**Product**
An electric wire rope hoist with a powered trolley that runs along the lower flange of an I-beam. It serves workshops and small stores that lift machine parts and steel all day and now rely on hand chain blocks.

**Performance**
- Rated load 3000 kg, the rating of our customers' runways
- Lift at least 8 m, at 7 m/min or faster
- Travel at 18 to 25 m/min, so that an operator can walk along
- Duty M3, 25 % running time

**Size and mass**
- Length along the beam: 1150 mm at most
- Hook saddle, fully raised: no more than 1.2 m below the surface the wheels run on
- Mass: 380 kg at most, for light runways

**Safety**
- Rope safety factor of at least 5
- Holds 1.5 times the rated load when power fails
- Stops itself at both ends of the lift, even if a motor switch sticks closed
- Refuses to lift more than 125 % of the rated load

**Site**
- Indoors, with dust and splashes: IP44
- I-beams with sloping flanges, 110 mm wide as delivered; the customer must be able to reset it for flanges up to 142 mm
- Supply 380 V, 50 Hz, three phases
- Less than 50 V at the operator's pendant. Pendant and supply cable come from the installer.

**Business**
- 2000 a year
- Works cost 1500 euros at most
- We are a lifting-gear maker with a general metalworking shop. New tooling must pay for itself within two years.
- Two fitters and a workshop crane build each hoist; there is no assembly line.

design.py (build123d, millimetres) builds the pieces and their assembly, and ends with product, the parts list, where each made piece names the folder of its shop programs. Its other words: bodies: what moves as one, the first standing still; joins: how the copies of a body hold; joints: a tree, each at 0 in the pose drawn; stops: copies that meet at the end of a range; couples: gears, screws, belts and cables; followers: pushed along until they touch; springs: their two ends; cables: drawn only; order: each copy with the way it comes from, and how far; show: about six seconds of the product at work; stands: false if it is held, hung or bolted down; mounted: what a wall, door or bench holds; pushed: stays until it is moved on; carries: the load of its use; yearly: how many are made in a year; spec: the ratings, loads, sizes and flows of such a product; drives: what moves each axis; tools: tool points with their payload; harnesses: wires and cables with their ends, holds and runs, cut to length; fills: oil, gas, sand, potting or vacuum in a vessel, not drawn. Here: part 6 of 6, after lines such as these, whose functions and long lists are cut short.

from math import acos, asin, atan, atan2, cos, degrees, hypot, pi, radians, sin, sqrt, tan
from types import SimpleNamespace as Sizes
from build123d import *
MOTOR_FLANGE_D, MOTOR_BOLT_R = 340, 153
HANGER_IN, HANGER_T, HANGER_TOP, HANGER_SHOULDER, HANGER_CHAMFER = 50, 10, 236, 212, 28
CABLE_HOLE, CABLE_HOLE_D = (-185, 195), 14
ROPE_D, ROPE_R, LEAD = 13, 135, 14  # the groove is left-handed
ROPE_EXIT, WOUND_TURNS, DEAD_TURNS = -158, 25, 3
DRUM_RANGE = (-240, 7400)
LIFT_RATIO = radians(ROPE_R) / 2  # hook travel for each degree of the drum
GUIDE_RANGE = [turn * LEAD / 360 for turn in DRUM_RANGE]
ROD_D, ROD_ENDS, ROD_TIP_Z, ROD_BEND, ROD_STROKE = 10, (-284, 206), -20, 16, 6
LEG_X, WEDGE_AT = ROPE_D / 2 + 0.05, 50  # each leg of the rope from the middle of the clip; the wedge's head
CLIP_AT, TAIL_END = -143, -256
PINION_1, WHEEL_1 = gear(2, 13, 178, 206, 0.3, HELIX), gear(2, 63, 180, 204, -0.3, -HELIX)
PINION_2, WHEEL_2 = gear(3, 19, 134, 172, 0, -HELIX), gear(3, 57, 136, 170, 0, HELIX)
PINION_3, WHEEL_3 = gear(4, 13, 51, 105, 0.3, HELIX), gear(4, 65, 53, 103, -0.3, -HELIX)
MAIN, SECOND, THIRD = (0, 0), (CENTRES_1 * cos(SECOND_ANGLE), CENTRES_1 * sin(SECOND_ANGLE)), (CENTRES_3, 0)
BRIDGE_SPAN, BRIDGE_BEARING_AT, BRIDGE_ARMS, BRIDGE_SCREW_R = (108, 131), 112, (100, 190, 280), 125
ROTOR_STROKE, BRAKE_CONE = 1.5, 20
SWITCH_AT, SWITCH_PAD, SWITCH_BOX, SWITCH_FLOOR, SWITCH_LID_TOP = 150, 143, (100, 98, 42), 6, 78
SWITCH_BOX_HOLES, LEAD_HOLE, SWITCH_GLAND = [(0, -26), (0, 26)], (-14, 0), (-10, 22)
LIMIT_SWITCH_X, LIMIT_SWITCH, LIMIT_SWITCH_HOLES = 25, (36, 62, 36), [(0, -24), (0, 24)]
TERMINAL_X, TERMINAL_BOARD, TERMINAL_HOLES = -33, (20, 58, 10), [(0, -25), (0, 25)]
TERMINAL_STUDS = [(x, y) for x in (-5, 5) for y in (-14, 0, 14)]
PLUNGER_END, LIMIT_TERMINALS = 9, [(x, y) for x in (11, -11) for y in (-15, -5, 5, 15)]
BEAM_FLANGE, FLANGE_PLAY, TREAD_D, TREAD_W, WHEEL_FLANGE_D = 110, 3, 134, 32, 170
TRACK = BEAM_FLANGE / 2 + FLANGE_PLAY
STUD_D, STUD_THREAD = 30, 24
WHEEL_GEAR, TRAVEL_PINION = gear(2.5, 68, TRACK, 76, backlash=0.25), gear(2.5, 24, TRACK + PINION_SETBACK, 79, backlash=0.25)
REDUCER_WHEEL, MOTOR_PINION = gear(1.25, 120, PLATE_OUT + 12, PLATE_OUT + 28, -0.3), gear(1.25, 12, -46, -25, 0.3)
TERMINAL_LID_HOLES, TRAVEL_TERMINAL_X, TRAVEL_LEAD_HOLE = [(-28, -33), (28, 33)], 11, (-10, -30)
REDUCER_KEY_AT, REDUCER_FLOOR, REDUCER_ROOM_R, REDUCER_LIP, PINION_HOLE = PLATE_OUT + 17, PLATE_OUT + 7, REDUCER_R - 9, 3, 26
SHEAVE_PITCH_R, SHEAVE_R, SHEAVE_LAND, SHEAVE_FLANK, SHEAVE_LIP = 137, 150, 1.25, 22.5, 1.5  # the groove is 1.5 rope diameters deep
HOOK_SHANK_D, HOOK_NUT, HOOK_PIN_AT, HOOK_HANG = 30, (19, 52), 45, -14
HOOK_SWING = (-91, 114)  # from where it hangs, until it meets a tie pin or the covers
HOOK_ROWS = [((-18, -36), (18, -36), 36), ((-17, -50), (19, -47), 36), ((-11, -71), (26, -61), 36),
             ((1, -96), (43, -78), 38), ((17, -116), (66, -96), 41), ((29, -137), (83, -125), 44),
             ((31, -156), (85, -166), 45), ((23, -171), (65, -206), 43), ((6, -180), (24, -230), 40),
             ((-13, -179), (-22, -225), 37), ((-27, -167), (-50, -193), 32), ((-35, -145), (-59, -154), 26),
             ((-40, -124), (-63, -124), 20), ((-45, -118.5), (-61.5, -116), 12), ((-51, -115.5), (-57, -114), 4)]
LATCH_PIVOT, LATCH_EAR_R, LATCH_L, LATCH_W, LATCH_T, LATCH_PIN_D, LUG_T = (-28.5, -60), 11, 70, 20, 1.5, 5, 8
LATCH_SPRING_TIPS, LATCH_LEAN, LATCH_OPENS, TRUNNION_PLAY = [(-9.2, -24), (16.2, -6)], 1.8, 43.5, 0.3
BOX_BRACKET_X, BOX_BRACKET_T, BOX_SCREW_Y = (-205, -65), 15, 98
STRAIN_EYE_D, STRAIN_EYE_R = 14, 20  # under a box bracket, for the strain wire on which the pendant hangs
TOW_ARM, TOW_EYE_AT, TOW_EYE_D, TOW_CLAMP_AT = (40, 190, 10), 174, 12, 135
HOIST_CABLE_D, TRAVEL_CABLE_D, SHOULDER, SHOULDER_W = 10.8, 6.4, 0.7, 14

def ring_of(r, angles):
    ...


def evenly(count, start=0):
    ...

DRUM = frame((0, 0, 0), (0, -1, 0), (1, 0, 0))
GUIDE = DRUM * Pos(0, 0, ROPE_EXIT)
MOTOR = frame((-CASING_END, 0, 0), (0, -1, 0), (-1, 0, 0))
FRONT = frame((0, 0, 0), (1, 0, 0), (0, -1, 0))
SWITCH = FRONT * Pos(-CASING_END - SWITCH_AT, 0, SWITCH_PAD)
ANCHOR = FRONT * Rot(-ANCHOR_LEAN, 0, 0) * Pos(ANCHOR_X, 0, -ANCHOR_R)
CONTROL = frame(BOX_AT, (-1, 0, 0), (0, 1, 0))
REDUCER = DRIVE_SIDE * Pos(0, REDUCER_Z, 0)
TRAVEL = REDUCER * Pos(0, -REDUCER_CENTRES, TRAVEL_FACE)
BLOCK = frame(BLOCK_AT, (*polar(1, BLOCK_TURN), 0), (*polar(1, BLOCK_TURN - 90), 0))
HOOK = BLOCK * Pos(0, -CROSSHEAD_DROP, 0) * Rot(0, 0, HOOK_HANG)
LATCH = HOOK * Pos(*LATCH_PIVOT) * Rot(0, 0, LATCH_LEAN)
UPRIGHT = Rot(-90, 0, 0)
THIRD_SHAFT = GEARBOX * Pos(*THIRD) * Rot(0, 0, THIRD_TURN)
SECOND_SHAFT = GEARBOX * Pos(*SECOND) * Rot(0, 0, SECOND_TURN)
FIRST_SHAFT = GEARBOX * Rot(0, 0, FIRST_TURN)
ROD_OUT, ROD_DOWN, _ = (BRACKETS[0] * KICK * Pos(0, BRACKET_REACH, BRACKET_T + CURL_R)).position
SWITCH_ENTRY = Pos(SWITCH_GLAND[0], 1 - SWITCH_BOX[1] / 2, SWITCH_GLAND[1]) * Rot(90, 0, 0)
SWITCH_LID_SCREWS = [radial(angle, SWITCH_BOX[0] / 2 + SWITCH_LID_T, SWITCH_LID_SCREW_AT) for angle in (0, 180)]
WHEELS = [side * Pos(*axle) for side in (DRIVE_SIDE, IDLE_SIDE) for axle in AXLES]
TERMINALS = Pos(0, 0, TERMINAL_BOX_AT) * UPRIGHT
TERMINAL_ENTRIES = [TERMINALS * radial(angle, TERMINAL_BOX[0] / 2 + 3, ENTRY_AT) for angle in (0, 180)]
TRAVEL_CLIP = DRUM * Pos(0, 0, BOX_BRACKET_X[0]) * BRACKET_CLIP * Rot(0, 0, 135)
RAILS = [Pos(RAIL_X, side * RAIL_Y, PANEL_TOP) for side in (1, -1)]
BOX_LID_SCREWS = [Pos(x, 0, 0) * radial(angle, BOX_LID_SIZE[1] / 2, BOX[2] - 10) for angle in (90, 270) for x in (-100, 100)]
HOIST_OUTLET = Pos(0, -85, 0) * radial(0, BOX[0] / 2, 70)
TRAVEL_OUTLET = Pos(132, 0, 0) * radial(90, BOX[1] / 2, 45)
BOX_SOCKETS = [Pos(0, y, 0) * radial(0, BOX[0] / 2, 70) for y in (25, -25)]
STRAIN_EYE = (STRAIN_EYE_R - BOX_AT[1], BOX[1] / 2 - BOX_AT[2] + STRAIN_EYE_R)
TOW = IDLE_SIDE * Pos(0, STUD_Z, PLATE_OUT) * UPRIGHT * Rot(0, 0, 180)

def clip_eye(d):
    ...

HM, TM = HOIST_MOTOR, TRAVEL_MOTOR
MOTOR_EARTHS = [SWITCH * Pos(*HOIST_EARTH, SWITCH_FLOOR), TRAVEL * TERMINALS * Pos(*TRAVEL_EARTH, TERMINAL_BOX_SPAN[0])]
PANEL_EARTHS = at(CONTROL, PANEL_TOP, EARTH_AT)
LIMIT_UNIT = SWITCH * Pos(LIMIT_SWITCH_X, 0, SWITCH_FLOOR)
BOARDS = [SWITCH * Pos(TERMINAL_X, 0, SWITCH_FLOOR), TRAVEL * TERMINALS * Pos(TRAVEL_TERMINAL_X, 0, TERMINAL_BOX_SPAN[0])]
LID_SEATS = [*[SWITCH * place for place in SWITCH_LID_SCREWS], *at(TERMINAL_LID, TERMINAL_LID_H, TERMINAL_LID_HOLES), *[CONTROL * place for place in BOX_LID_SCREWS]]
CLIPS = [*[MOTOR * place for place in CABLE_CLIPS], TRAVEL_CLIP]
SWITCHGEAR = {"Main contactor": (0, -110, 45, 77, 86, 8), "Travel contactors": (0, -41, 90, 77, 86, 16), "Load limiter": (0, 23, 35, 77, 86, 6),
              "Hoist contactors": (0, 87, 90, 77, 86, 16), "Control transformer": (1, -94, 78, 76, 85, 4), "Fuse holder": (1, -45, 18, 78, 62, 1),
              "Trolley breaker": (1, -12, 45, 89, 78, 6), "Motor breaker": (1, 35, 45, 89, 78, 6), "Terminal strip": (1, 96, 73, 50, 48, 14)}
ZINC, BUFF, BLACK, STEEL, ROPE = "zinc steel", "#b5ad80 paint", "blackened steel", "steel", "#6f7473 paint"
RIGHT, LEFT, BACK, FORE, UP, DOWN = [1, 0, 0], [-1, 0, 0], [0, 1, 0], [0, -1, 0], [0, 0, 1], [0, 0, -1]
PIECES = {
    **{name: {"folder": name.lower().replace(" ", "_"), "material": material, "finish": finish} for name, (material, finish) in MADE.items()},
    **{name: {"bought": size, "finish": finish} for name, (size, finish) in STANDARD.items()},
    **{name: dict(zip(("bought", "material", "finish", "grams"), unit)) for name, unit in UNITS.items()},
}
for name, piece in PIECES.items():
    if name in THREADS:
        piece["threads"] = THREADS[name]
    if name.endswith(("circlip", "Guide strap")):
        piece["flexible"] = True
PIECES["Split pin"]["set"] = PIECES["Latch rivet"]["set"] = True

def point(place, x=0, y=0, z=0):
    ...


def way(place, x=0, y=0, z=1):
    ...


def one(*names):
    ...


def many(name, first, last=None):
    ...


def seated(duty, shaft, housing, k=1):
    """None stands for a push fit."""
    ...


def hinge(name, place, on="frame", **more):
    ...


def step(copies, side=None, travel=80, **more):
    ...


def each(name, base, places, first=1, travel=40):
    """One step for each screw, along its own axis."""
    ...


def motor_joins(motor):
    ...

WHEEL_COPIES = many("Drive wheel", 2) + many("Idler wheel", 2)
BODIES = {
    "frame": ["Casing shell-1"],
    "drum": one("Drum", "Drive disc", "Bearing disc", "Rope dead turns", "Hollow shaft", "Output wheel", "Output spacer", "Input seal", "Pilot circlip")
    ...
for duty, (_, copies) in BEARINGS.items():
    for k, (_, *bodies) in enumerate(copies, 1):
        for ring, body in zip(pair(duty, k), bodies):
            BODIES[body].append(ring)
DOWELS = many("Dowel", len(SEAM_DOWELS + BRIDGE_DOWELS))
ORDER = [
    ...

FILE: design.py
    *each("Lid washer", Location(), LID_SEATS), *each("Cap screw", SWITCH, SWITCH_LID_SCREWS), step(many("Terminal lid screw", 2), UP),
    *each("Control lid screw", CONTROL, BOX_LID_SCREWS),
    *[step(copy, UP, 40) for copy in (*many("Supply clamp", 2), "Supply clamp plate-1")], step(many("Supply clamp screw", 2), UP, 60),
]

GEAR_RATIO = WHEEL_1.teeth * WHEEL_2.teeth * WHEEL_3.teeth / (PINION_1.teeth * PINION_2.teeth * PINION_3.teeth)
TRAVEL_RATIO = WHEEL_GEAR.teeth * REDUCER_WHEEL.teeth / (TRAVEL_PINION.teeth * MOTOR_PINION.teeth)
MOTOR_RPM, HOIST_WATTS, TRAVEL_WATTS, EFFICIENCY, LOAD_KG = 1380, 4500, 400, 0.94, 3000
LOAD_N, PENDANT_PULL, TOW_PULL = round(9.81 * LOAD_KG), 500, 300
DEAD_END = point(ANCHOR, -LEG_X, TAIL_END)
HOOK_SEAT = point(HOOK, 0, HOOK_ROWS[8][0][1])


def motor_drive(joint, motor, watts, ratio):
    rated = watts / radians(6 * MOTOR_RPM) * ratio * EFFICIENCY
    return {"joint": joint, "by": one(f"{motor} stator", f"{motor} rotor core"), "rated": round(rated), "peak": round(2.4 * rated),
            "speed": round(6 * MOTOR_RPM / ratio), "brake": True}


def brake_spring(motor, m, place, race):
    return {"copy": f"{motor} brake spring-1", "from": [f"{motor.lower()} rotor", point(place, z=m.core[1])], "to": [race, point(place, z=m.thrust_at)]}


def brake_stops(motor):
    joint = f"{motor.lower()} brake"
    return [{"joint": joint, "at": 0, "between": one(f"{motor} brake lining", f"{motor} brake shield")},
            {"joint": joint, "at": ROTOR_STROKE, "between": one(f"{motor} motor shaft", f"{motor} thrust race")}]


def hoisting(turn, seconds):
    return {"move": {"drum": turn, "sheave": turn * ROPE_R / SHEAVE_PITCH_R / 2}, "seconds": seconds}


def on_drum(turns):
    place = GUIDE * Rot(0, 0, -360 * turns) * Pos(ROPE_R, 0, LEAD * turns)
    return ["drum", point(place), way(place, 0, -2 * pi * ROPE_R, LEAD)]


def on_sheave(angle):
    place = BLOCK * Rot(0, 0, angle) * Pos(SHEAVE_PITCH_R, 0)
    return ["block", point(place), way(place, 0, -1, 0)]


# ================================================================ Wiring
def wire_end(copy, by, place, pins=None, out=(0, 0, 1), row=(1, 0, 0)):
    """Wire ends on one unit; pins lie in the plane of the place."""
    centre = [sum(values) / len(pins) for values in zip(*pins.values())] if pins else MAIN
    return {"on": copy, "by": by, "at": point(place, *centre), "out": way(place, *out), "row": way(place, *row),
            **({"pins": {pin: point(place, *spot) for pin, spot in pins.items()}} if pins else {})}


def terminals(name, side, labels):
    """The upper (1) or lower (-1) row of a unit on the rails; a dash is an entry left free, and 1a is the second entry of terminal 1."""
    rail, x, width, height, depth, entries = SWITCHGEAR[name]
    place = CONTROL * RAILS[rail] * Pos(x, side * (height - SHOULDER_W) / 2, SHOULDER * depth)
    return wire_end(f"{name}-1", "spring", place, {pin: ((k + 0.5) * width / entries - width / 2, 0) for k, pin in enumerate(labels.split()) if pin != "-"})


def studs(k, side):
    pins = dict(zip("UVW", [stud for stud in TERMINAL_STUDS if stud[0] * side > 0]))
    return wire_end(f"Terminal board-{k}", "ring M4", BOARDS[k - 1] * Pos(0, 0, TERMINAL_BOARD[2] + 3), pins, (side, 0, 0), (0, 0, 1))


def frame_earth(k):
    return wire_end(f"Frame earth screw-{k}", "ring M4", MOTOR_EARTHS[k - 1], out=(0, -1, 0), row=(0, 0, 1))


def hold(place, by=None, along=(0, 0, 1)):
    return {**({"by": by} if by else {}), "at": point(place), "along": way(place, *along)}


def gland(copy, place):
    return hold(place * Pos(0, 0, 10), copy)


PHASE_COLOURS, EARTH_COLOUR, COIL_AMPS = ("brown", "black", "grey"), "green-yellow", 0.3
# UA and WA come from the lifting contactor, UB and WB from the lowering one; only one pair carries current at a time
HOIST_CORES = [*[(net, net, "red", COIL_AMPS) for net in ("UP", "UP2")],
               *[(pin + side, pin + side, colour, 10) for side in "AB" for pin, colour in zip("UW", PHASE_COLOURS[::2])],
               ("V1", "V", PHASE_COLOURS[1], 10), ("PE", "PE", EARTH_COLOUR, 0)]
TRAVEL_CORES = [*[(f"{pin}2", pin, colour, 1.25) for pin, colour in zip("UVW", PHASE_COLOURS)], ("PE", "PE", EARTH_COLOUR, 0)]
TRAVEL_BOX, WIRED_AFTER = TRAVEL * TERMINALS, f"Clip screw-{len(CLIPS)}"


def motor_leads(k, start, size, amps, pins="UVW"):
    """Wires to the terminal board of a motor."""
    return [[f"{pin}{k}", f"{start}.{n}", f"board.{pin}", f"{size} mm2 {colour} silicone", amps]
            for n, (pin, colour) in enumerate(zip("UVW", PHASE_COLOURS), 1) if pin in pins]


def limit_row(labels, spots):
    return wire_end("Limit switch-1", "spring", LIMIT_UNIT * Pos(0, 0, LIMIT_SWITCH[2]), dict(zip(labels.split(), spots)))


def motor_cable(cores, size, d, motor_ends, leads):
    """A jacketed cable, stripped in both boxes; its cores go on to the terminals."""
    return {"cables": [{"kind": f"{len(cores)}x{size} cable", "d": d, "from": "box end", "to": "motor end",
                        "cores": [[net, pin, pin, colour, amps] for net, pin, colour, amps in cores]}],
            "wires": [[net, f"{start}.{pin}", finish, f"{size} mm2 {colour}", amps] for (net, pin, colour, amps), far in zip(cores, motor_ends)
                      for start, finish in (("box end", f"strip.{pin}"), ("motor end", far))] + leads}


HOIST_HARNESS = {
    "name": "Hoist", "after": WIRED_AFTER,
    "ends": {"strip": terminals("Terminal strip", -1, "UP UP2 UA WA UB WB V PE"),
             "box end": hold(CONTROL * HOIST_OUTLET * Pos(0, 0, -30), "strip", (0, 0, -1)),
             "motor end": hold(SWITCH * SWITCH_ENTRY * Pos(0, 0, -14), "strip", (0, 0, -1)),
             "board": studs(1, 1), "earth": frame_earth(1),
             "poles": limit_row("UA WA UB WB", LIMIT_TERMINALS[:4]), "limit": limit_row("UP UP2 1 3", LIMIT_TERMINALS[4:]),
             "winding": wire_end("Hoist winding-1", "lead", SWITCH * Pos(*LEAD_HOLE, HM.stator_d / 2 - 5 - SWITCH_PAD), row=(0, 1, 0))},
    "holds": {"box gland": gland("Hoist gland-2", CONTROL * HOIST_OUTLET), "motor gland": gland("Hoist gland-1", SWITCH * SWITCH_ENTRY),
              **{f"clip {k}": hold(place * clip_eye(HOIST_CABLE_D), f"Cable clip-{k}") for k, place in enumerate(CLIPS[:-1], 1)},
              "fork": hold(SWITCH * Pos(-8, 0, 50))},
    "runs": [["strip", 105, "box end"], ["box end", 40, "box gland", 195, point(DRUM, -185, 40, -418), "clip 1", 97, "clip 2", 97, "clip 3", 163,
                                         "motor gland", 24, "motor end"],
             ["motor end", 49, "fork"], ["fork", 53, "poles"], ["fork", 44, point(SWITCH, 3, 0, 61), "limit"],
             ["fork", 37, "board"], ["fork", 52, "earth"], ["fork", 100, "winding"]],
    **motor_cable(HOIST_CORES, 1.5, HOIST_CABLE_D, ["limit.UP", "limit.UP2", "poles.UA", "poles.WA", "poles.UB", "poles.WB", "board.V", "earth.1"],
                  motor_leads(1, "limit", 1.5, 10, "UW") + motor_leads(1, "winding", 1.5, 10)),
}

TRAVEL_HARNESS = {
    "name": "Travel", "after": WIRED_AFTER,
    "ends": {"strip": terminals("Terminal strip", -1, "- - - - - - - - - - PE U V W"),
             "box end": hold(CONTROL * TRAVEL_OUTLET * Pos(0, 0, -20), "strip", (0, 0, -1)),
             "motor end": hold(TRAVEL * TERMINAL_ENTRIES[1] * Pos(0, 0, -12), "strip", (0, 0, -1)),
             "board": studs(2, -1), "earth": frame_earth(2),
             "winding": wire_end("Travel winding-1", "lead", TRAVEL_BOX * Pos(*TRAVEL_LEAD_HOLE, TM.stator_d / 2 - 6))},
    "holds": {"box gland": gland("Travel gland-2", CONTROL * TRAVEL_OUTLET), "motor gland": gland("Travel gland-1", TRAVEL * TERMINAL_ENTRIES[1]),
              "clip": hold(TRAVEL_CLIP * clip_eye(TRAVEL_CABLE_D), "Travel cable clip-1"),
              **{f"grommet {k}": hold(FRONT * Pos(*CABLE_HOLE, side * (HANGER_IN + 6)), f"Grommet-{k}") for k, side in ((1, 1), (2, -1))}},
    "runs": [{"via": ["strip", 180, point(CONTROL * TRAVEL_OUTLET, z=-120), "box end"], "cover": "ties"},
             ["box end", 30, "box gland", 150, "clip", 115, "grommet 2", 113, "grommet 1", 280, "motor gland", 22, "motor end"],
             ["motor end", 24, "board"], ["motor end", 40, "earth"], ["board", 60, "winding"]],
    **motor_cable(TRAVEL_CORES, 0.75, TRAVEL_CABLE_D, ["board.U", "board.V", "board.W", "earth.1"], motor_leads(2, "winding", 0.75, 1.25)),
}
# The loom runs between the two rails: its forks, and for each unit its fork and the labels and lengths of its upper and lower rows
LOOM_Y, LOOM_Z, LOOM_FORKS = 3, 98, {"a": 118, "b": 60, "c": 10, "d": -32, "e": -70, "f": -112}
LOOM_UNITS = {"Terminal strip": ("b", "UP UP2 UA WA UB WB V1 PE1 - - PE2 U2 V2 W2", 66),
              "Hoist contactors": ("b", "1 - 2 - 3 - A - - - - - - - B Ba", 110, "1 - 2 - 3 - N Na 4 - - - 6", 30),
              "Motor breaker": ("c", "1 - 2 - 3", 35, "1 1a 2 2a 3", 120),
              "Load limiter": ("c", "1 2 3 - C D", 110, "N R A B L K", 33), "Trolley breaker": ("d", "1 - 2 - 3", 35, "1 - 2 - 3", 120),
              "Travel contactors": ("e", "1 - 2 - 3 - A - - - - - - - B", 110, "1 - 2 - 3 - N Na", 33), "Fuse holder": ("e", "1", 50, "1", 110),
              "Main contactor": ("f", "1 1a 2 2a 3 3a A", 115, "1 1a 2 2a 3 3a N Na", 35), "Control transformer": ("f", "- 1 2 -", 35, "- 1 N Na", 115)}
LOOM_ROWS = [(f"{unit.split()[0].lower()} {row}", unit, side, fork, labels, length) for unit, (fork, *rows) in LOOM_UNITS.items()
             for row, side, labels, length in zip(("in", "out"), (1, -1), rows[::2], rows[1::2]) if labels]


def phases(nets, start, finish, size, amps, pins="123", entry=""):
    return [[net, f"{start}.{k}{entry}", f"{finish}.{pin}", f"{size} mm2 {colour}", amps]
            for k, (net, pin, colour) in enumerate(zip(nets.split(), pins, PHASE_COLOURS), 1)]


def over_unit(name, side):
    """A branch to an outer row is led over the unit's face."""
    rail, x, _, height, depth, _ = SWITCHGEAR[name]
    outer = side == (1, -1)[rail]
    return [point(CONTROL * RAILS[rail], x, side * y, depth + 10) for y in (-20, height / 2 - SHOULDER_W - 3) if outer]


def socket_end(copy, place, pins):
    return wire_end(copy, "solder", CONTROL * place * Pos(0, 0, -8), dict(zip(pins, ring_of(5.5, evenly(len(pins))))), (0, 0, -1))


PANEL_HARNESS = {
    "name": "Panel", "after": WIRED_AFTER,
    "ends": {"inlet": socket_end("Supply inlet-1", BOX_SOCKETS[0], ["1", "2", "3", "PE"]), "pendant": socket_end("Pendant socket-1", BOX_SOCKETS[1], "123456"),
             **{name: wire_end(screw, "ring M5", place, out=(0, -1, 0), row=(0, 0, 1))
                for name, screw, place in zip(("earth", "bond"), many("Earth screw", 2), PANEL_EARTHS)},
             **{name: terminals(unit, side, labels) for name, unit, side, _, labels, _ in LOOM_ROWS}},
    "holds": {fork: hold(CONTROL * Pos(x, LOOM_Y, LOOM_Z), along=(-1, 0, 0)) for fork, x in LOOM_FORKS.items()},
    "runs": [["inlet", 55, "a"], ["pendant", 60, "a"], ["earth", 130, "a"], ["bond", 125, "a"],
             *[{"via": [a, LOOM_FORKS[a] - LOOM_FORKS[b], b], "cover": "ties"} for a, b in zip("abcde", "bcdef")],
             *[[fork, length, *over_unit(unit, side), name] for name, unit, side, fork, _, length in LOOM_ROWS]],
    "wires": [
        *phases("L1 L2 L3", "inlet", "motor in", 2.5, 11.5), *phases("R S T", "motor out", "main in", 2.5, 11.5),
        *phases("R S", "motor out", "control in", 1.5, 0.15, entry="a"), *phases("R S T", "main in", "load in", 1.5, 0.02, entry="a"),
        *phases("R1 S1 T1", "main out", "hoist in", 2.5, 10), *phases("R1 S1 T1", "main out", "trolley in", 1.5, 1.25, entry="a"),
        *phases("R2 S2 T2", "trolley out", "travel in", 0.75, 1.25),
        *[[net, start, finish, f"2.5 mm2 {PHASE_COLOURS[phase]}", 10] for net, start, finish, phase in (
            ("U0", "hoist out.1", "load out.K", 0), ("UA", "load out.L", "terminal in.UA", 0), ("V1", "hoist out.2", "terminal in.V1", 1),
            ("WA", "hoist out.3", "terminal in.WA", 2),
            ("WB", "hoist out.4", "terminal in.WB", 0), ("UB", "hoist out.6", "terminal in.UB", 2))],  # crossed: lowering puts T-S-R on U-V-W
        *phases("U2 V2 W2", "travel out", "terminal in", 0.75, 1.25, ("U2", "V2", "W2")),
        *[["PE", start, finish, f"2.5 mm2 {EARTH_COLOUR}"] for start, finish in (("inlet.PE", "earth.1"), ("bond.1", "terminal in.PE1"))],
        *[[net, start, finish, "0.75 mm2 red", COIL_AMPS] for net, start, finish in (
            ("36V", "control out.1", "fuse out.1"), ("FUSED", "fuse in.1", "pendant.1"),
            ("RUN", "pendant.2", "load in.C"), ("RUN2", "load in.D", "main in.A"),
            ("LIFT", "pendant.3", "load out.A"), ("UP", "load out.B", "terminal in.UP"), ("UP2", "terminal in.UP2", "hoist in.A"),
            ("DOWN", "pendant.4", "hoist in.B"), ("DOWN", "hoist in.Ba", "load out.R"),
            ("LEFT", "pendant.5", "travel in.A"), ("RIGHT", "pendant.6", "travel in.B"))],
        *[["0V", start, f"{finish} out.N", "0.75 mm2 white", 3 * COIL_AMPS]
          for start, finish in (("control out.N", "main"), ("main out.Na", "travel"), ("travel out.Na", "hoist"), ("hoist out.Na", "load"))],
        ["0V>PE", "control out.Na", "terminal in.PE2", f"0.75 mm2 {EARTH_COLOUR}"],  # an earth fault blows the fuse, and starts no motor
    ],
}

# ================================================================ The whole
HOIST_DRIVE, TRAVEL_DRIVE = motor_drive("drum", "Hoist", HOIST_WATTS, GEAR_RATIO), motor_drive("wheel 1", "Travel", TRAVEL_WATTS, TRAVEL_RATIO)

product = {
    "name": "Electric wire rope hoist 3000 kg with powered trolley",
    "yearly": 2000,
    "pieces": PIECES,
    "bodies": BODIES,
    "joins": [
        *[[copy, "Casing shell-1", "weld"] for copy in one("Motor flange", "Gearbox flange", "Wedge socket") + many("Hanger plate", 2) + many("Hanger rib", 3) + many("Box bracket", 2)],
        *[[rib, plate, "weld"] for rib in many("Hanger rib", 3) for plate in many("Hanger plate", 2)],
        *[[bar, "Casing shell-1", "weld"] for bar in many("Window bar", 2)],
        ["Drive disc-1", "Drum-1", "weld"], ["Bearing disc-1", "Drum-1", "weld"], ["Outlet rib-1", "Outlet plate-1", "weld"],
        ["Guide shoe-1", "Outlet plate-1", "press"], ["Shoe pin-1", "Outlet plate-1", "press"],
        *[[rivet, "Hoist motor frame-1", "press"] for rivet in many("Drive rivet", 7, 10)],
        *[[axle, plate, "weld"] for axle, plate in zip(many("Wheel axle", 4), 2 * one("Drive plate") + 2 * one("Idler plate"))],
        ["Tow arm-1", "Idler plate-1", "weld"], *[[f"Sheave cover-{k}", f"Cheek-{k}", "weld"] for k in (1, 2)],
        *[[rivet, "Casing shell-1", "press"] for rivet in many("Drive rivet", 4)], *[[rivet, "Cheek-1", "press"] for rivet in many("Drive rivet", 5, 6)],
        *[[f"Grommet-{k}", f"Hanger plate-{k}", "press"] for k in (1, 2)], ["Lead bush-1", "Switch box-1", "press"],
        ["Rope dead turns-1", "Drum-1", "linked"], ["Rope clip-1", "Rope dead end-1", "clamp"],
        ["Rope dead end-1", "Wedge-1", "tie"], ["Rope dead end-1", "Wedge socket-1", "rests"],  # the rope's pull wedges it in the socket
        *[[dowel, "Gear cover-1", "press"] for dowel in DOWELS],
        *seated("Drum bearing", None, "Bearing disc-1"), *seated("Output bearing", "Hollow shaft-1", "Gear case-1"),
        *seated("Bridge bearing", "Hollow shaft-1", "Bearing bridge-1"), *seated("Pilot bearing", "First shaft-1", None),
        *seated("First bearing", "First shaft-1", None), *seated("Second bearing", "Second shaft-1", None),
        *seated("Second bearing", "Second shaft-1", None, 2), *seated("Third bearing", "Third shaft-1", None),
        *seated("Pinion bearing", "Third shaft-1", "Gear case-1"),
        ["First wheel-1", "Second shaft-1", "press"], ["Second wheel-1", "Third shaft-1", "press"],
        ["Output seal-1", "Gear case-1", "press"], ["Input seal-1", "Hollow shaft-1", "press"],
        *motor_joins("Hoist"), *motor_joins("Travel"),
        *[join for k, wheel in enumerate(WHEEL_COPIES, 1) for duty in ("Tread bearing", "Wheel bearing") for join in seated(duty, None, wheel, k)],
        *[[f"Hub cap-{k}", wheel, "press"] for k, wheel in enumerate(WHEEL_COPIES, 1)],
        *seated("Reducer bearing", "Travel pinion-1", None), *seated("Reducer bearing", "Travel pinion-1", None, 2), ["Reducer seal-1", "Reducer case-1", "press"],
        *seated("Sheave bearing", None, "Sheave-1"), *seated("Sheave bearing", None, "Sheave-1", 2),
        ["Hook pin-1", "Hook nut-1", "press"],
        ["Latch rivet-1", "Hook-1", "stake"],  # its end is upset outside the latch's ear
        ["Switch plate-1", "Switch lid-1", "glue"], ["Lid seal-1", "Control lid-1", "glue"],
        *[[f"{name}-1", f"Rail-{unit[0] + 1}", "snap"] for name, unit in SWITCHGEAR.items()],
    ],
    "joints": [
        hinge("drum", DRUM, range=list(DRUM_RANGE)),
        hinge("third shaft", THIRD_SHAFT * Pos(0, 0, BRIDGE_BEARING_AT)),
        hinge("second shaft", SECOND_SHAFT * Pos(0, 0, PINION_2.end)),
        hinge("first shaft", FIRST_SHAFT),
        {"name": "hoist brake", "type": "slide", "on": "first shaft", "moves": "hoist rotor", "at": point(MOTOR), "axis": LEFT, "range": [0, ROTOR_STROKE]},
        {"name": "rope guide", "type": "slide", "on": "frame", "moves": "rope guide", "at": point(GUIDE), "axis": RIGHT, "range": GUIDE_RANGE},
        {"name": "limit rod", "type": "slide", "on": "frame", "moves": "limit rod", "at": point(DRUM, ROD_OUT, ROD_DOWN), "axis": RIGHT, "range": [-ROD_STROKE, ROD_STROKE]},
        # The block hangs between two falls, and moves along the drum by half of the guide's travel
        {"name": "lift", "type": "cord", "on": "frame", "moves": "block", "at": DEAD_END, "axis": DOWN, "range": [turn * LIFT_RATIO for turn in DRUM_RANGE]},
        hinge("sheave", BLOCK, "block"),
        hinge("crosshead", HOOK, "block", range=list(HOOK_SWING), holds_by="load"),
        hinge("hook", HOOK * UPRIGHT, "crosshead"),
        hinge("latch", LATCH, "hook", range=[0, LATCH_OPENS]),
        *[hinge(f"wheel {k}", place * Pos(0, 0, TRACK), axis=BACK) for k, place in enumerate(WHEELS, 1)],
        hinge("travel pinion", REDUCER * Pos(0, 0, REDUCER_KEY_AT), axis=BACK),
        hinge("travel motor", TRAVEL * Pos(0, 0, TM.thrust_at)),
        {"name": "travel brake", "type": "slide", "on": "travel motor", "moves": "travel rotor", "at": point(TRAVEL), "axis": FORE, "range": [0, ROTOR_STROKE]},
    ],
    "stops": [
        *brake_stops("Hoist"), *brake_stops("Travel"),
        *[{"joint": "limit rod", "at": end, "between": one("Limit plunger", "Limit switch")} for end in (-ROD_STROKE, ROD_STROKE)],
        *[{"joint": "latch", "at": end, "between": one("Latch", "Hook")} for end in (0, LATCH_OPENS)],
    ],
    "couples": [
        {"follows": "third shaft", "drive": "drum", "ratio": -WHEEL_3.teeth / PINION_3.teeth, "between": one("Third shaft", "Output wheel")},
        {"follows": "second shaft", "drive": "third shaft", "ratio": -WHEEL_2.teeth / PINION_2.teeth, "between": one("Second shaft", "Second wheel")},
        {"follows": "first shaft", "drive": "second shaft", "ratio": -WHEEL_1.teeth / PINION_1.teeth, "between": one("First shaft", "First wheel")},
        {"follows": "rope guide", "drive": "drum", "ratio": LEAD / 360, "between": one("Guide front", "Drum"), "left": True},
        {"follows": "lift", "drive": "drum", "ratio": LIFT_RATIO, "cable": True},
        {"follows": "travel pinion", "drive": "wheel 1", "ratio": -WHEEL_GEAR.teeth / TRAVEL_PINION.teeth, "between": one("Travel pinion", "Drive wheel")},
        {"follows": "wheel 2", "drive": "travel pinion", "ratio": -TRAVEL_PINION.teeth / WHEEL_GEAR.teeth, "between": ["Drive wheel-2", "Travel pinion-1"]},
        {"follows": "travel motor", "drive": "travel pinion", "ratio": REDUCER_WHEEL.teeth / MOTOR_PINION.teeth, "between": one("Travel motor shaft", "Reducer wheel")},
    ],
    "followers": [{"joint": "limit rod", "between": [stop, "Outlet plate-1"], "pushed": True} for stop in many("Limit stop", 2)],
    "springs": [
        brake_spring("Hoist", HM, MOTOR, "first shaft"), brake_spring("Travel", TM, TRAVEL, "travel motor"),
        {"copy": "Latch spring-1", "from": ["latch", point(LATCH, *LATCH_SPRING_TIPS[0], LUG_T / 2 + 3.5)], "to": ["hook", point(LATCH, *LATCH_SPRING_TIPS[1], LUG_T / 2 + 1)]},
    ],
    "drives": [HOIST_DRIVE, TRAVEL_DRIVE],
    "tools": [{"on": "Hook-1", "at": HOOK_SEAT, "payload_kg": LOAD_KG}],
    # Supply: 380 V, three phases, 50 Hz, 11.5 A, at the inlet on the control box; through the breaker and the main contactor.
    # Control: 36 V, 50 VA from the transformer, fused at 2 A and earthed on its other side; the pendant's stop button drops the main contactor.
    # Hoist motor 4.5 kW, 10 A: the lifting contactor puts R-S-T on U-V-W, and the lowering one T-S-R.
    # One cable runs to the switch box, and there two phases of each way pass through the limit switch.
    # At the top this first drops the lifting contactor; 1.5 further, and at the bottom, it breaks those phases itself, even if a contactor has welded.
    # The load limiter takes the true power of lifting from three voltages and one current. It is set with a test weight of 110% of the rated load,
    # above which it locks out lifting until the load is lowered. With swapped or lost phases its second contact keeps the main contactor open.
    # Travel motor 0.4 kW, 1.25 A: its own breaker, travel contactors, one cable through the hanger. Each stator lifts its own brake.
    # Earth: the supply's has a screw of its own on the mounting plate, and a second one feeds the strip and a screw in each motor;
    # ribbed washers cut through the paint of the box and the lids.
    "cables": [
        # With the dead end and the dead turns these are one rope: round the sheave, up through the guide and along the groove
        {"d": ROPE_D, "finish": ROPE, "through": [["frame", DEAD_END, way(ANCHOR, 0, -1, 0)], on_sheave(0)]},
        {"d": ROPE_D, "finish": ROPE, "through": [*[on_sheave(-45 * k) for k in range(5)], ["rope guide", point(GUIDE, ROPE_R), UP],
                                                  *[on_drum(k / 6) for k in range(1, 6 * (WOUND_TURNS - DEAD_TURNS) + 1)]]},
    ],
    "harnesses": [HOIST_HARNESS, TRAVEL_HARNESS, PANEL_HARNESS],
    "order": ORDER,
    "show": [
        {"move": {"hoist brake": ROTOR_STROKE}, "seconds": 0.1}, hoisting(180, 1.2), {"move": {"hoist brake": 0}, "seconds": 0.1},
        {"move": {"hook": 180, "crosshead": -2 * HOOK_HANG, "latch": LATCH_OPENS}, "seconds": 0.6},
        {"move": {"hook": 360, "crosshead": 0, "latch": 0}, "seconds": 0.6},
        {"move": {"hoist brake": ROTOR_STROKE}, "seconds": 0.1}, hoisting(DRUM_RANGE[0], 2.6),
        {"move": {"hoist brake": 0, "travel brake": ROTOR_STROKE}, "seconds": 0.1},
        {"move": {f"wheel {k}": 360 for k in (1, 3, 4)}, "seconds": 1.3},
    ],
    "carries": [{"on": ["Hook-1"], "newtons": LOAD_N}],
    "fills": [{"in": "Gear cover-1", "of": "mineral oil", "litres": 3.3}],
    "stands": False,
    "mounted": many("Wheel axle", 4),  # carried through the wheels by the runway beam
    "spec": {
        "size": [1027, None, None],
        "grams": 340000,
        "volts": 380, "watts": HOIST_WATTS + TRAVEL_WATTS, "ip": 44,
        "work": [{"drive": "drum", "by": "motor", "out": "lift", "travel": 9000, "newtons": LOAD_N, "rated": 1000 * HOIST_DRIVE["rated"]}],
        "loads": [{"on": "Hook-1", "newtons": LOAD_N, "way": DOWN, "at": HOOK_SEAT}, {"joint": "drum", "newton_metres": round(LOAD_N / 2 * ROPE_R / 1000)},
                  {"on": "Box bracket-1", "newtons": PENDANT_PULL, "way": DOWN, "at": point(DRUM, STRAIN_EYE[0], STRAIN_EYE[1] + STRAIN_EYE_D / 2, BOX_BRACKET_X[0])},
                  {"on": "Tow arm-1", "newtons": TOW_PULL, "way": RIGHT, "at": point(TOW, TOW_EYE_D / 2, TOW_EYE_AT, -TOW_ARM[2] / 2)}],
        "mates": [
            ["Drive wheel-1", f"I-beam flange {BEAM_FLANGE}"], ["Hook-1", "load hook DIN 15401 size 1.6"],  # by its shank; the bow is one size wider
            ["Motor flange-1", f"PCD {2 * MOTOR_BOLT_R}"], ["Trolley stud-1", f"M{STUD_THREAD}"],
            ["First wheel-1", "keyed hub 30"], ["Reducer wheel-1", "keyed hub 20"],
            ["Wheel axle-1", "shaft seat 6008"], ["Idler wheel-1", "housing seat 6008"],
        ],
    },
}
